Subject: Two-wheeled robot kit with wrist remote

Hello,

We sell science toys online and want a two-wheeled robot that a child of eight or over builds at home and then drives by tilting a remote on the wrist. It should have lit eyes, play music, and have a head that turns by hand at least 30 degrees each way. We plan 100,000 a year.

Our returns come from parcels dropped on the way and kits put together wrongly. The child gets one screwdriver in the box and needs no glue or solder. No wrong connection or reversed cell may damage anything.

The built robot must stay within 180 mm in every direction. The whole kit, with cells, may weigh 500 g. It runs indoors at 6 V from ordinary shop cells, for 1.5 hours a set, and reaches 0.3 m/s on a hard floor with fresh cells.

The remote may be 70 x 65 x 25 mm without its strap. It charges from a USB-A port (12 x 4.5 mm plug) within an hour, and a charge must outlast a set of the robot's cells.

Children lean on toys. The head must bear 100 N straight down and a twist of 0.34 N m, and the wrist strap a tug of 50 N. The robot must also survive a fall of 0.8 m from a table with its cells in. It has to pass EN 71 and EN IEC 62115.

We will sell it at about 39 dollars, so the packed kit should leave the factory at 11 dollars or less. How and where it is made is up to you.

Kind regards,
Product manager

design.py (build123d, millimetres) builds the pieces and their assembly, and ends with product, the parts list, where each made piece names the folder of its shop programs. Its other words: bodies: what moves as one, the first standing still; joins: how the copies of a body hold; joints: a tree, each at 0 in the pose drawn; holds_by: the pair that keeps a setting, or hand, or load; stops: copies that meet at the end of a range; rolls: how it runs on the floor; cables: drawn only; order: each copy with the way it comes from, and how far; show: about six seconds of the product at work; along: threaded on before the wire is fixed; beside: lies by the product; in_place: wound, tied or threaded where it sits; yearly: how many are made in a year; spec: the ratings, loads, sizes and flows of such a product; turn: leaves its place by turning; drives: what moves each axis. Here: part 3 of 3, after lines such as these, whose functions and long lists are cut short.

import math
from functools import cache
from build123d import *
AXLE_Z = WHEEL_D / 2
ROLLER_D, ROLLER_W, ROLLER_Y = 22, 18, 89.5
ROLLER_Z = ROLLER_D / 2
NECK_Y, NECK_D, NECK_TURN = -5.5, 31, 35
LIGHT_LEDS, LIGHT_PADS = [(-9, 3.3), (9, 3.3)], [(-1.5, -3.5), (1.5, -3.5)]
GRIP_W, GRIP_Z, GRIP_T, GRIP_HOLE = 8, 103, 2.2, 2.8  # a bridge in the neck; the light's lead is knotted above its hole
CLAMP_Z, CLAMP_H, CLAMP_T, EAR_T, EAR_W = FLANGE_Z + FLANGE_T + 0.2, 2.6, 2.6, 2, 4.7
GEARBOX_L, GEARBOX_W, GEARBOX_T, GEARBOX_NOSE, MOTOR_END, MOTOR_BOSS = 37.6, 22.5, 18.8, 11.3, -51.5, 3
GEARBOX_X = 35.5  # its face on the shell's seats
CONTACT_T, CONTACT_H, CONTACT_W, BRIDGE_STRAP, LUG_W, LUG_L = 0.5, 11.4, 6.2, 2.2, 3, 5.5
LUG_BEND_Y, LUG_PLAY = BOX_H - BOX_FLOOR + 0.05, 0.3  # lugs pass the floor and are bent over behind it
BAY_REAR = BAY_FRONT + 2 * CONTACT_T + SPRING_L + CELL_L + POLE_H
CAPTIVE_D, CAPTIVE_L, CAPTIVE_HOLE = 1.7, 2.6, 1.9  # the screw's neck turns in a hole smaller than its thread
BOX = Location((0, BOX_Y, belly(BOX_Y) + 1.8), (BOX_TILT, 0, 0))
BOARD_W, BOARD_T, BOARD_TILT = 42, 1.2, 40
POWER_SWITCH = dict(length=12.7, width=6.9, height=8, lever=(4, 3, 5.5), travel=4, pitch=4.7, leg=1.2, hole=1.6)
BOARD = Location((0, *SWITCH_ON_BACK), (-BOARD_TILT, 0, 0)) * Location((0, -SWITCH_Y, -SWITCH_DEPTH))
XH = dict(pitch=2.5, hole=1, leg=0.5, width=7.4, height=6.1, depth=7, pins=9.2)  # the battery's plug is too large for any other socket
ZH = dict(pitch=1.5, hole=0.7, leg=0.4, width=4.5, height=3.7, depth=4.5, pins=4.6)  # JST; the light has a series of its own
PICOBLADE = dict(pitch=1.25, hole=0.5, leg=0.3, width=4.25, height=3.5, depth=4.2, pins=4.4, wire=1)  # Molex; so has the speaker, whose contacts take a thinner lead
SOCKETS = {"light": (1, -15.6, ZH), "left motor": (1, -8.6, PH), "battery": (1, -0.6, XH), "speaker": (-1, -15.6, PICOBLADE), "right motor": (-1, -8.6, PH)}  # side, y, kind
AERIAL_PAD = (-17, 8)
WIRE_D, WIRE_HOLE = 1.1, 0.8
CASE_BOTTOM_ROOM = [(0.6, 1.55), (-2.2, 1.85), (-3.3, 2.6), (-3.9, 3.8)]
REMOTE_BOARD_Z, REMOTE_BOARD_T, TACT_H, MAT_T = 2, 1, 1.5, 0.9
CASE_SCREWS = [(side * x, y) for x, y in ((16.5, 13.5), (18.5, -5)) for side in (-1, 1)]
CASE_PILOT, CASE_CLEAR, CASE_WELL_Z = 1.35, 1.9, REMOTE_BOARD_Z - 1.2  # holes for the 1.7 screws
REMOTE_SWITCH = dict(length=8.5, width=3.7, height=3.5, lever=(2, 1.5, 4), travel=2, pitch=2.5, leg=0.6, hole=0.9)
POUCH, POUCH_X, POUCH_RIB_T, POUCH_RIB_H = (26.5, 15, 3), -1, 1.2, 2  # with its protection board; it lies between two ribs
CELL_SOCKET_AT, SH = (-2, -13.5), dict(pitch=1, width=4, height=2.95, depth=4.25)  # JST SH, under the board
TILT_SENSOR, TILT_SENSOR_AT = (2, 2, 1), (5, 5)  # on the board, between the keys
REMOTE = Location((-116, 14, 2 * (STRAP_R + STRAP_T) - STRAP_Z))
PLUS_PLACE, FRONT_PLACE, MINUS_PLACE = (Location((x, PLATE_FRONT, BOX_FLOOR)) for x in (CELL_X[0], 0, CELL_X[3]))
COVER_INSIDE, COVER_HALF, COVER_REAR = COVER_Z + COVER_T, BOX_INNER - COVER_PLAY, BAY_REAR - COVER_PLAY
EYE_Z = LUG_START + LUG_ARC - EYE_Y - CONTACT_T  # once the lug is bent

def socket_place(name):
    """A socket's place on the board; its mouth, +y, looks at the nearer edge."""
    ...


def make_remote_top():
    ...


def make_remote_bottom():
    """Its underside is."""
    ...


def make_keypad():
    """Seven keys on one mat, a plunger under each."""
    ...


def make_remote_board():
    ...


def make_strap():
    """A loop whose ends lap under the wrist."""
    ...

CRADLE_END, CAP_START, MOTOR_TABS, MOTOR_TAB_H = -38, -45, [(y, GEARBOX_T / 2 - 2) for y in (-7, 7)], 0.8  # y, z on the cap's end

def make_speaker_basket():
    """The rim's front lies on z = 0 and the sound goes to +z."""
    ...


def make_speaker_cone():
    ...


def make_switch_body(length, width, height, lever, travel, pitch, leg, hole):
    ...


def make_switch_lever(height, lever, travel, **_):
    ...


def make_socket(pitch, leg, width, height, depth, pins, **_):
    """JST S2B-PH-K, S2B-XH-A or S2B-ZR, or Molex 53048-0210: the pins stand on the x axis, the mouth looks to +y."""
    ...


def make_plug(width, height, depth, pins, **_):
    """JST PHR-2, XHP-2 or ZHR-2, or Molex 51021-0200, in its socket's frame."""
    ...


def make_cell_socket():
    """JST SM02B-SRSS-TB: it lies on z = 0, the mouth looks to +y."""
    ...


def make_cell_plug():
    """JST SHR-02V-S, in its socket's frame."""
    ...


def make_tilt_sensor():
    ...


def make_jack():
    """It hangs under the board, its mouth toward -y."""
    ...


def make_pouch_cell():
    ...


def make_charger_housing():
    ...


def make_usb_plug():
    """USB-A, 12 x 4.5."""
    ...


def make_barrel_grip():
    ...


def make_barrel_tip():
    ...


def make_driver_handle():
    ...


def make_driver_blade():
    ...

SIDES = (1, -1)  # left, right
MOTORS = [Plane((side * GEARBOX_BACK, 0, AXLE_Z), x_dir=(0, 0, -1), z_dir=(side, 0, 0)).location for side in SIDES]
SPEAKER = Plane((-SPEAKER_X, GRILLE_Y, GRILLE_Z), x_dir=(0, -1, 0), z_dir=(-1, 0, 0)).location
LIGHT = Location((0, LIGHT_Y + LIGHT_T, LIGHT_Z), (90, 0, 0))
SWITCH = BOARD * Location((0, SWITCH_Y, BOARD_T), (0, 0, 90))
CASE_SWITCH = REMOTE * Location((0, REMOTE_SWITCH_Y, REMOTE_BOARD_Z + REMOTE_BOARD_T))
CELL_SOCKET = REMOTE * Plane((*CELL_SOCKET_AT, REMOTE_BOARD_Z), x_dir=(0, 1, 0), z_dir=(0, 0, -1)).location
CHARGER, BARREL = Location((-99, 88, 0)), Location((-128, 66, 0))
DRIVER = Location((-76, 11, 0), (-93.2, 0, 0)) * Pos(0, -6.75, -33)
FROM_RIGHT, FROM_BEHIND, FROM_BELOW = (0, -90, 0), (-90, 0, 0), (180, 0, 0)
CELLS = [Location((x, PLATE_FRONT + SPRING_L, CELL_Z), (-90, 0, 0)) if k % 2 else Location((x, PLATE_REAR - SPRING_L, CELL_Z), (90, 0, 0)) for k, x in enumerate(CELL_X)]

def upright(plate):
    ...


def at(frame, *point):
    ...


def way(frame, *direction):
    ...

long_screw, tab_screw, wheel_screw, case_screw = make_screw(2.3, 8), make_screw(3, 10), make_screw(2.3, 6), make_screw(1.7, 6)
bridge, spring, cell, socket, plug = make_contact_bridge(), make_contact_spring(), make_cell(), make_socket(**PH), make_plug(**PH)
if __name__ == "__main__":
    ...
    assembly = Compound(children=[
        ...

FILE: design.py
        *[BOARD * socket_place(name) * socket for name in SOCKETS if "motor" in name],  # Socket
        *[BOARD * socket_place(name) * plug for name in SOCKETS if "motor" in name],  # Plug
        BOARD * socket_place("battery") * make_socket(**XH),  # Battery socket-1
        BOARD * socket_place("battery") * make_plug(**XH),  # Battery plug-1
        BOARD * socket_place("light") * make_socket(**ZH),  # Light socket-1
        BOARD * socket_place("light") * make_plug(**ZH),  # Light plug-1
        BOARD * socket_place("speaker") * make_socket(**PICOBLADE),  # Speaker socket-1
        BOARD * socket_place("speaker") * make_plug(**PICOBLADE),  # Speaker plug-1
        SPEAKER * make_speaker_basket(),  # Speaker-1
        SPEAKER * make_speaker_cone(),  # Speaker cone-1
        REMOTE * make_remote_top(),  # Remote top-1
        REMOTE * make_remote_bottom(),  # Remote bottom-1
        REMOTE * make_keypad(),  # Keypad-1
        REMOTE * Pos(0, 0, REMOTE_BOARD_Z) * make_remote_board(),  # Remote board-1
        CASE_SWITCH * make_switch_body(**REMOTE_SWITCH),  # Remote switch-1
        CASE_SWITCH * make_switch_lever(**REMOTE_SWITCH),  # Remote lever-1
        REMOTE * make_jack(),  # Charging jack-1
        REMOTE * Pos(POUCH_X, 0, CASE_BOTTOM_ROOM[-1][0]) * make_pouch_cell(),  # Pouch cell-1
        CELL_SOCKET * make_cell_socket(),  # Cell socket-1
        CELL_SOCKET * make_cell_plug(),  # Cell plug-1
        REMOTE * Pos(*TILT_SENSOR_AT, REMOTE_BOARD_Z + REMOTE_BOARD_T) * make_tilt_sensor(),  # Tilt sensor-1
        *[REMOTE * Location((x, y, CASE_WELL_Z), FROM_BELOW) * case_screw for x, y in CASE_SCREWS],  # Remote screw
        REMOTE * make_strap(),  # Strap-1
        CHARGER * make_charger_housing(),  # Charger housing-1
        CHARGER * make_usb_plug(),  # USB plug-1
        BARREL * make_barrel_grip(),  # Barrel grip-1
        BARREL * Location((-6, 0, 3.5), FROM_RIGHT) * make_barrel_tip(),  # Barrel tip-1
        DRIVER * make_driver_handle(),  # Screwdriver handle-1
        DRIVER * make_driver_blade(),  # Screwdriver blade-1
    ])


# ================================================================ product
def copies(name, count):
    return [f"{name}-{k + 1}" for k in range(count)]


def made(folder, material="ABS", finish="white plastic", **more):
    return {"folder": folder, "material": material, "finish": finish, **more}


def bought(name, material, finish, grams, **more):
    return {"bought": name, "material": material, "finish": finish, "grams": grams, **more}


def put(names, source, travel, **more):
    return {"put": names if isinstance(names, list) else [names], "from": source, "travel": travel, **more}


def lead(name, points, ends, spread):
    """A red and a black wire side by side, from a plug over points (body, place, direction) to two terminals."""
    place, kind = BOARD * socket_place(name), SOCKETS[name][2]
    return [{"d": kind.get("wire", WIRE_D), "finish": colour, "through": [
        ["body", at(place, side * kind["pitch"] / 2, kind["pins"] + 1.8, kind["height"] / 2), way(place, 0, 1, 0)],
        *([body, [v + side * s for v, s in zip(spot, spread)], direction] for body, spot, direction in points), *end]}
        for side, colour, end in zip(SIDES, ("red plastic", "black plastic"), ends)]


def motor_lead(name, place, side):
    """It passes the board's edge, hangs in a loop that lets the board or the right shell lie beside the body, and comes up under the neck's flange."""
    points = [("body", (side * 29.5, 51, 73), [side * 0.3, -0.8, -0.5]), ("body", (side * 25, 45, 58), [-side * 0.6, -0.4, -0.7]), ("body", (side * 10, 28, 50), [-side * 0.3, -1, 0]), ("body", (side * 8, 8, 70), [0, -0.4, 1])]
    ends = [[["body", at(place, MOTOR_END + 3, y, -3), way(place, -1, 0, 0.2)], ["body", at(place, MOTOR_END - 1.6, y, 2.5), way(place, 0, 0, 1)], ["body", at(place, MOTOR_END - MOTOR_TAB_H, y, z - 0.2), way(place, 0.3, 0, 1)]] for y, z in MOTOR_TABS]
    return lead(name, points, ends, (0.6, 0, 0.4))


def cell_lead(side, colour):
    """It lies in a loop, long enough to be plugged in with the two halves of the case side by side."""
    x, gap = POUCH_X + POUCH[0] / 2, side * SH["pitch"] / 2
    points = [((x, 6 - gap, -2.4), LEFT), ((17 - gap, 2.5, -1.7), [0.3, -1, 0]), ((14.2 - gap, -5.5, -0.8), [0, -1, 0]), ((13, -19 + gap, -0.4), [-1, -0.4, 0])]
    return {"d": 0.8, "finish": colour, "through": [*(["body", at(REMOTE, *spot), direction] for spot, direction in points), ["body", at(CELL_SOCKET, gap, SH["depth"] / 2 + 1.8, SH["height"] / 2), RIGHT]]}


GEAR_MOTOR = "white toy gear motor 1:120 of the TT pattern, 6 V, 95 rpm unloaded, 0.85 A stalled, with terminal cap, suppressed under it by capacitors of 100 nF across the brushes and 4.7 nF from each brush to the can"
LOUDSPEAKER = "small loudspeaker 28 x 5, 32 ohm, 0.25 W"
BIG_SWITCH, SMALL_SWITCH = "slide switch SPDT, 12.7 x 6.9, 4 mm travel, lever 5.5, 3 A", "miniature slide switch SS12D00, 2 mm travel, 0.3 A"
CHARGING_LEAD, SCREWDRIVER = "USB charging lead for one lithium cell, 4.2 V 100 mA, 2.5 mm plug", "screwdriver PH0 x 75"
LEFT, RIGHT, BEHIND, ABOVE, BELOW = [1, 0, 0], [-1, 0, 0], [0, 1, 0], [0, 0, 1], [0, 0, -1]
MOUTH, BOARD_UP = way(BOX, 0, 0, -1), way(BOARD, 0, 0, 1)
SPRING_ON = ["Contact bridge-1", "Front bridge-1", "Contact bridge-2", "Spring terminal-1"]
BOARD_SOCKETS = [*copies("Socket", 2), "Battery socket-1", "Light socket-1", "Speaker socket-1"]
PLUGGED = [*zip([*copies("Plug", 2), "Battery plug-1", "Light plug-1", "Speaker plug-1"], BOARD_SOCKETS), ("Cell plug-1", "Cell socket-1")]

product = {
    "name": "Two-wheeled kit robot with wrist remote",
    "yearly": 100000,
    "pieces": {
        "Left shell": made("left_shell"),
        "Right shell": made("right_shell"),
        "Face cover": made("face_cover"),
        "Rear cover": made("rear_cover"),
        "Visor": made("visor", "PS", "#1f5fc4 plastic"),
        "Lamp cover": made("lamp_cover", "PS", "#1f6fd0 plastic"),
        "Light bar": made("light_bar", "FR4", "green"),
        "Neck clamp": made("neck_clamp"),
        "Drive wheel": made("drive_wheel", finish="black plastic"),
        "Tail wheel": made("tail_wheel", "acetal (POM)"),
        "Battery box": made("battery_box"),
        "Battery cover": made("battery_cover"),
        "Contact bridge": made("contact_bridge", "steel DC01", "nickel", set=True),  # rigid plates that lie against the box's walls; the coils do the springing
        "Front bridge": made("front_bridge", "steel DC01", "nickel", set=True),
        "Terminal": made("terminal", "steel DC01", "nickel", set=True),
        "Spring terminal": made("spring_terminal", "steel DC01", "nickel", set=True),
        "Contact spring": made("contact_spring", "spring steel", "nickel"),
        "Main board": made("main_board", "FR4", "green"),
        "Remote top": made("remote_top"),
        "Remote bottom": made("remote_bottom"),
        "Keypad": made("keypad", "silicone", "#1565c8 plastic"),
        "Remote board": made("remote_board", "FR4", "green"),
        "Strap": made("strap", "fabric", "black fabric"),  # hook-and-loop tape that closes on itself
        **{name: {"bought": "TAPPING 2.3x8"} for name in ("Shell screw", "Head screw", "Clamp screw")},
        "Cover screw": bought("captive pan head screw 2.3 x 8 for plastics, necked to 1.7", "steel", "nickel", 0.3, threads=[{"male": True, "d": 2.3, "pitch": -1, "from": [0, 0, -CAPTIVE_L], "to": [0, 0, -8]}]),
        "Motor screw": {"bought": "TAPPING 3x10"},
        "Wheel screw": {"bought": "TAPPING 2.3x6"},
        "Remote screw": {"bought": "TAPPING 1.7x6"},
        "Cell": {"bought": "CELL AA", "grams": 23},
        "Gearbox": bought(GEAR_MOTOR, "abs", "white plastic", 11),
        "Motor": bought(GEAR_MOTOR, "zinc steel", "zinc steel", 16),
        "Motor cap": bought(GEAR_MOTOR, "nylon", "orange plastic", 1.2),
        "Output shaft": bought(GEAR_MOTOR, "nylon", "#d9d8c6 plastic", 0.8),
        "Speaker": bought(LOUDSPEAKER, "zinc steel", "zinc steel", 5.3),
        "Speaker cone": bought(LOUDSPEAKER, "paper or polyester film", "black", 0.16, flexible=True),
        "Power switch": bought(BIG_SWITCH, "zinc steel", "zinc steel", 1.6),
        "Power lever": bought(BIG_SWITCH, "pom", "black plastic", 0.1),
        "Socket": bought("JST PH socket S2B-PH-K, 2 poles, 2 A", "nylon", "white plastic", 0.15),
        "Plug": bought("JST PH plug PHR-2 with crimp contacts, 2 poles, 2 A", "nylon", "white plastic", 0.15),
        "Battery socket": bought("JST XH socket S2B-XH-A, 2 poles, 3 A", "nylon", "white plastic", 0.3),
        "Battery plug": bought("JST XH plug XHP-2 with crimp contacts, 2 poles, 3 A", "nylon", "white plastic", 0.25),
        "Light socket": bought("JST ZH socket S2B-ZR, 2 poles, 1 A", "nylon", "white plastic", 0.08),
        "Light plug": bought("JST ZH plug ZHR-2 with crimp contacts, 2 poles, 1 A", "nylon", "white plastic", 0.06),
        "Speaker socket": bought("Molex PicoBlade socket 53048-0210, 2 poles, 1 A", "nylon", "white plastic", 0.06),
        "Speaker plug": bought("Molex PicoBlade plug 51021-0200 with crimp contacts, 2 poles, 1 A", "nylon", "white plastic", 0.05),
        "Cell socket": bought("JST SH socket SM02B-SRSS-TB, 2 poles, 1 A", "nylon", "white plastic", 0.05),
        "Cell plug": bought("JST SH plug SHR-02V-S with crimp contacts, 2 poles, 1 A", "nylon", "white plastic", 0.04),
        "Remote switch": bought(SMALL_SWITCH, "zinc steel", "zinc steel", 0.3),
        "Remote lever": bought(SMALL_SWITCH, "pom", "black plastic", 0.03),
        "Tilt sensor": bought("three-axis accelerometer LIS2DH12, 2 x 2 x 1, for 3.3 V", "epoxy", "black plastic", 0.01),
        "Charging jack": bought("DC barrel socket 2.5 x 0.7, for boards, 12 V 0.5 A", "nylon", "black plastic", 0.3),
        "Pouch cell": bought("high-rate lithium polymer pouch cell 301525, 3.7 V, 75 mAh, charges at up to 2 C (150 mA), with protection board and leads", "foil pouch, lithium polymer", "silver foil", 2.3),
        "Charger housing": bought(CHARGING_LEAD, "abs", "black plastic", 5),
        "USB plug": bought(CHARGING_LEAD, "steel", "nickel", 1.8),
        "Barrel grip": bought(CHARGING_LEAD, "pvc", "black plastic", 1),
        "Barrel tip": bought(CHARGING_LEAD, "brass", "nickel", 0.3),
        "Screwdriver handle": bought(SCREWDRIVER, "pp", "yellow plastic", 5.5),
        "Screwdriver blade": bought(SCREWDRIVER, "steel", "nickel", 4.5),
    },
    "bodies": {
        "body": ["Left shell-1", "Right shell-1"],
        "left wheel": ["Drive wheel-1", "Output shaft-1", "Wheel screw-1"],
        "right wheel": ["Drive wheel-2", "Output shaft-2", "Wheel screw-2"],
        "tail wheel": ["Tail wheel-1"],
        "head": ["Face cover-1", "Rear cover-1", "Visor-1", "Lamp cover-1", "Light bar-1", *copies("Head screw", 4)],
        "power lever": ["Power lever-1"],
        "remote lever": ["Remote lever-1"],
    },
    "joins": [
        ["Gearbox-1", "Left shell-1", "snap"], ["Gearbox-2", "Right shell-1", "snap"],
        ["Speaker-1", "Right shell-1", "glue"],
        ["Visor-1", "Face cover-1", "glue"], ["Lamp cover-1", "Face cover-1", "glue"], ["Light bar-1", "Face cover-1", "glue"],
        ["Drive wheel-1", "Output shaft-1", "press"], ["Drive wheel-2", "Output shaft-2", "press"],
        *([name, "Battery box-1", "stake"] for name in [*SPRING_ON, "Terminal-1"]),
        *([name, plate, "crimp"] for name, plate in zip(copies("Contact spring", 4), SPRING_ON)),
        *([name, "Main board-1", "solder"] for name in ["Power switch-1", *BOARD_SOCKETS]),
        *([plug, socket, "press"] for plug, socket in PLUGGED),  # the plugs' own friction lock
        *([name, "Remote board-1", "solder"] for name in ("Remote switch-1", "Tilt sensor-1", "Charging jack-1", "Cell socket-1")),
        ["Pouch cell-1", "Remote bottom-1", "glue"],  # double-sided tape
        ["Strap-1", "Remote bottom-1", "tie"],  # threaded through the keeper and closed on itself
    ],
    "joints": [
        {"name": "left wheel", "type": "hinge", "on": "body", "moves": "left wheel", "at": [GEARBOX_X, 0, AXLE_Z], "axis": [1, 0, 0]},
        {"name": "right wheel", "type": "hinge", "on": "body", "moves": "right wheel", "at": [-GEARBOX_X, 0, AXLE_Z], "axis": [1, 0, 0]},
        {"name": "tail wheel", "type": "hinge", "on": "body", "moves": "tail wheel", "at": [0, ROLLER_Y, ROLLER_Z], "axis": [1, 0, 0]},
        {"name": "neck", "type": "hinge", "on": "body", "moves": "head", "at": [0, NECK_Y, CLAMP_Z + 1], "axis": [0, 0, 1], "range": [-NECK_TURN, NECK_TURN], "holds_by": ["Neck clamp-1", "Face cover-1"]},
        {"name": "power", "type": "slide", "on": "body", "moves": "power lever", "at": at(SWITCH, 0, 0, POWER_SWITCH["height"]), "axis": way(SWITCH, 1, 0, 0), "range": [0, POWER_SWITCH["travel"]], "holds_by": ["Power switch-1", "Power lever-1"]},
        {"name": "remote power", "type": "slide", "on": "body", "moves": "remote lever", "at": at(CASE_SWITCH, 0, 0, REMOTE_SWITCH["height"]), "axis": [1, 0, 0], "range": [0, REMOTE_SWITCH["travel"]], "holds_by": ["Remote switch-1", "Remote lever-1"]},
    ],
    "stops": [{"joint": "neck", "at": NECK_TURN, "between": ["Face cover-1", "Neck clamp-1"]}, {"joint": "neck", "at": -NECK_TURN, "between": ["Rear cover-1", "Neck clamp-1"]}],
    "drives": [{"joint": name, "by": [f"Gearbox-{k}", f"Output shaft-{k}"], "rated": 0.04, "peak": 0.17, "speed": 480} for k, name in ((1, "left wheel"), (2, "right wheel"))],
    "rolls": {"along": [0, -1, 0], "wheels": [["left wheel", "Drive wheel-1"], ["right wheel", "Drive wheel-2"], ["tail wheel", "Tail wheel-1"]]},
    # Rails: 6 V from four AA cells, 0.6 A running and 2 A with both motors stalled, over the battery lead, a MOSFET against a reversed lead, a resettable fuse that holds 0.75 A and the power switch;
    #   3.3 V, 140 mA, from the board's regulator for controller, receiver and voice chip; 3.7 V, 25 mA, from the pouch cell in the remote, over its plug, the switch and a 3.3 V regulator.
    # Motors, 0.85 A stalled: one bridge each of the TB6612, over a resettable fuse that holds 0.35 A and the motor's lead. The controller reads their current at a shunt and stops them after 2 s above 0.6 A.
    #   Their suppression capacitors lie under the terminal caps
    # Speaker: the voice chip's own bridge, 0.17 W, over its lead. Eye light: a transistor, over its lead.
    # There is no brake, encoder or stop button: the power switch cuts the drives, and they stop when the radio falls silent.
    "cables": [
        *motor_lead("left motor", MOTORS[0], 1),
        *motor_lead("right motor", MOTORS[1], -1),
        *lead("battery", [("body", (30.5, 56, 65), [0, -0.3, -1]), ("body", (12, 50, 50), [-1, -0.5, -0.3])],
              [[["body", at(upright(place), 0, LUG_BEND_Y + CONTACT_T, EYE_Z), way(BOX, 0, -1, -0.6)]] for place in (PLUS_PLACE, MINUS_PLACE)], (0, 0.65, 0)),
        *lead("speaker", [("body", (-29.5, 45, 75), [0, -1, -1]), ("body", (-18, 40, 68), [1, -0.2, -0.5]), ("body", (-2, 46, 56), [0.3, 0.2, -1]), ("body", (-20, 40, 46), [-1, -0.5, 0]), ("body", (-19, 20, 47), [1, -0.3, 0.6]), ("body", (-15, 24, 63), [-1, 0.3, 0.6])],
              [[["body", at(SPEAKER, side * 1.4, -8.9, -3.7), RIGHT]] for side in SIDES], (0, 0, 0.65)),
        *lead("light", [("body", (29, 47, 77.5), [0.35, -0.5, -0.6]), ("body", (14, 28, 73), [-0.7, -1, 0.1]), ("body", (0, NECK_Y + 2, 90), [0, -0.2, 1]), ("head", (0, NECK_Y, GRIP_Z - 1), ABOVE), ("head", (0, NECK_Y, 111), [0, -0.1, 1])],
              [[["head", at(LIGHT, x, y, 0), [0, -1, 0]]] for x, y in LIGHT_PADS[::-1]], (0.65, 0, 0)),
        {"d": 0.8, "finish": "white plastic", "through": [["body", at(BOARD, *AERIAL_PAD, BOARD_T), BOARD_UP], ["body", at(BOARD, -13.5, 4, BOARD_T + 5), way(BOARD, 0.6, -1, 0)], ["body", at(BOARD, -8, -16, BOARD_T + 5), way(BOARD, 0, -1, 0)]]},  # aerial
        cell_lead(1, "red plastic"), cell_lead(-1, "black plastic"),
        {"d": 2.4, "finish": "black rubber", "through": [["body", at(CHARGER, 0, 22.5, 4), BEHIND], ["body", at(CHARGER, -19, 38, 2), RIGHT], ["body", at(CHARGER, -38, 18, 1.5), [0, -1, 0]], ["body", at(BARREL, 0, 13, 3.5), [0, -1, 0]]]},
    ],
    "order": [
        {"group": "head", "steps": [
            {"put": ["Face cover-1"]}, put("Visor-1", BEHIND, 70), put("Lamp cover-1", BEHIND, 60), put("Light bar-1", BEHIND, 50),
            put("Rear cover-1", BEHIND, 40), put(copies("Head screw", 4), BEHIND, 40)]},
        *({"group": f"contact {k + 1}", "steps": [{"put": [plate]}, put(f"Contact spring-{k + 1}", way(BOX * CELLS[k], 0, 0, 1), 10)]} for k, plate in enumerate(SPRING_ON)),
        {"group": "battery box", "steps": [
            {"put": ["Battery box-1"]}, put("Terminal-1", MOUTH, 30), *(put(f"@contact {k + 1}", MOUTH, 30) for k in range(4))]},
        {"group": "board", "steps": [
            {"put": ["Main board-1"]}, put(["Power switch-1", "Power lever-1"], BOARD_UP, 15), put(BOARD_SOCKETS, BOARD_UP, 15)]},
        {"group": "right side", "steps": [
            {"put": ["Right shell-1"]}, put(["Gearbox-2", "Motor-2", "Motor cap-2", "Output shaft-2"], LEFT, 75), put("Motor screw-2", LEFT, 60),
            put(["Speaker-1", "Speaker cone-1"], LEFT, 65)]},
        {"group": "remote board", "steps": [
            {"put": ["Remote board-1"]}, put(["Remote switch-1", "Remote lever-1"], ABOVE, 10), put("Tilt sensor-1", ABOVE, 10), put(["Charging jack-1", "Cell socket-1"], BELOW, 10)]},
        {"group": "remote bottom", "steps": [{"put": ["Remote bottom-1"]}, put("Pouch cell-1", ABOVE, 12)]},
        {"group": "remote", "steps": [
            {"put": ["Remote top-1"]}, put("Keypad-1", BELOW, 15), put("@remote board", BELOW, 15),
            {"put": ["Cell plug-1"], "path": [[5, 0, 0], [5, 0, -15]]},  # with the bottom lying beside the top
            put("@remote bottom", BELOW, 15), put(copies("Remote screw", 4), BELOW, 15), {"put": ["Strap-1"], "in_place": "threaded"}]},
        {"put": ["Left shell-1"]},  # it lies with its open side up
        put(["Gearbox-1", "Motor-1", "Motor cap-1", "Output shaft-1"], RIGHT, 60), put("Motor screw-1", RIGHT, 50),
        put("@head", RIGHT, 50), put("Neck clamp-1", RIGHT, 40), put(copies("Clamp screw", 2), RIGHT, 45),
        put("@battery box", RIGHT, 50), put("Tail wheel-1", RIGHT, 25),
        {"group": "plugged board", "steps": [{"put": ["@board"]}, put(["Light plug-1", "Plug-1", "Battery plug-1"], LEFT, 12)]},  # held above the shell, on the leads of light, left motor and battery
        put("@plugged board", RIGHT, 40),
        put(["Speaker plug-1", "Plug-2"], RIGHT, 12),  # speaker and right motor, with the right shell lying beside
        put("@right side", RIGHT, 75), put(copies("Shell screw", 4), RIGHT, 90),
        put("Drive wheel-1", LEFT, 25), put("Drive wheel-2", RIGHT, 25), put("Wheel screw-1", LEFT, 25), put("Wheel screw-2", RIGHT, 25),
        put(copies("Cell", 4), MOUTH, 45),
        {"put": ["Battery cover-1"], "turn": {"at": at(BOX, 0, BAY_REAR + 0.15, COVER_INSIDE), "axis": [1, 0, 0], "angle": 8}, "path": [way(BOX, 0, -3, -0.1), way(BOX, 0, -3, -30)]},
        put("Cover screw-1", MOUTH, 25),
        put("@remote", ABOVE, 30), put(["Charger housing-1", "USB plug-1", "Barrel grip-1", "Barrel tip-1"], ABOVE, 20), put(["Screwdriver handle-1", "Screwdriver blade-1"], ABOVE, 20),
    ],
    "beside": ["Strap-1", "Charger housing-1", "USB plug-1", "Barrel grip-1", "Barrel tip-1", "Screwdriver handle-1", "Screwdriver blade-1"],
    "show": [
        {"light": True, "seconds": 0.4},
        {"move": {"roll": 260}, "seconds": 1.6},
        {"move": {"neck": 30}, "seconds": 0.7},
        {"move": {"neck": -30}, "seconds": 1},
        {"move": {"neck": 0}, "seconds": 0.7},
        {"move": {"roll": 0}, "seconds": 1.6},
    ],
    "spec": {"size": [None, 158, 161], "grams": 454, "volts": 6, "run_hours": 1.5,
             "loads": [{"on": "Face cover-1", "newtons": 100, "way": BELOW, "at": [0, NECK_Y, 155]}, {"joint": "neck", "newton_metres": 0.34}]},  # a child leans on the head, or twists it
}
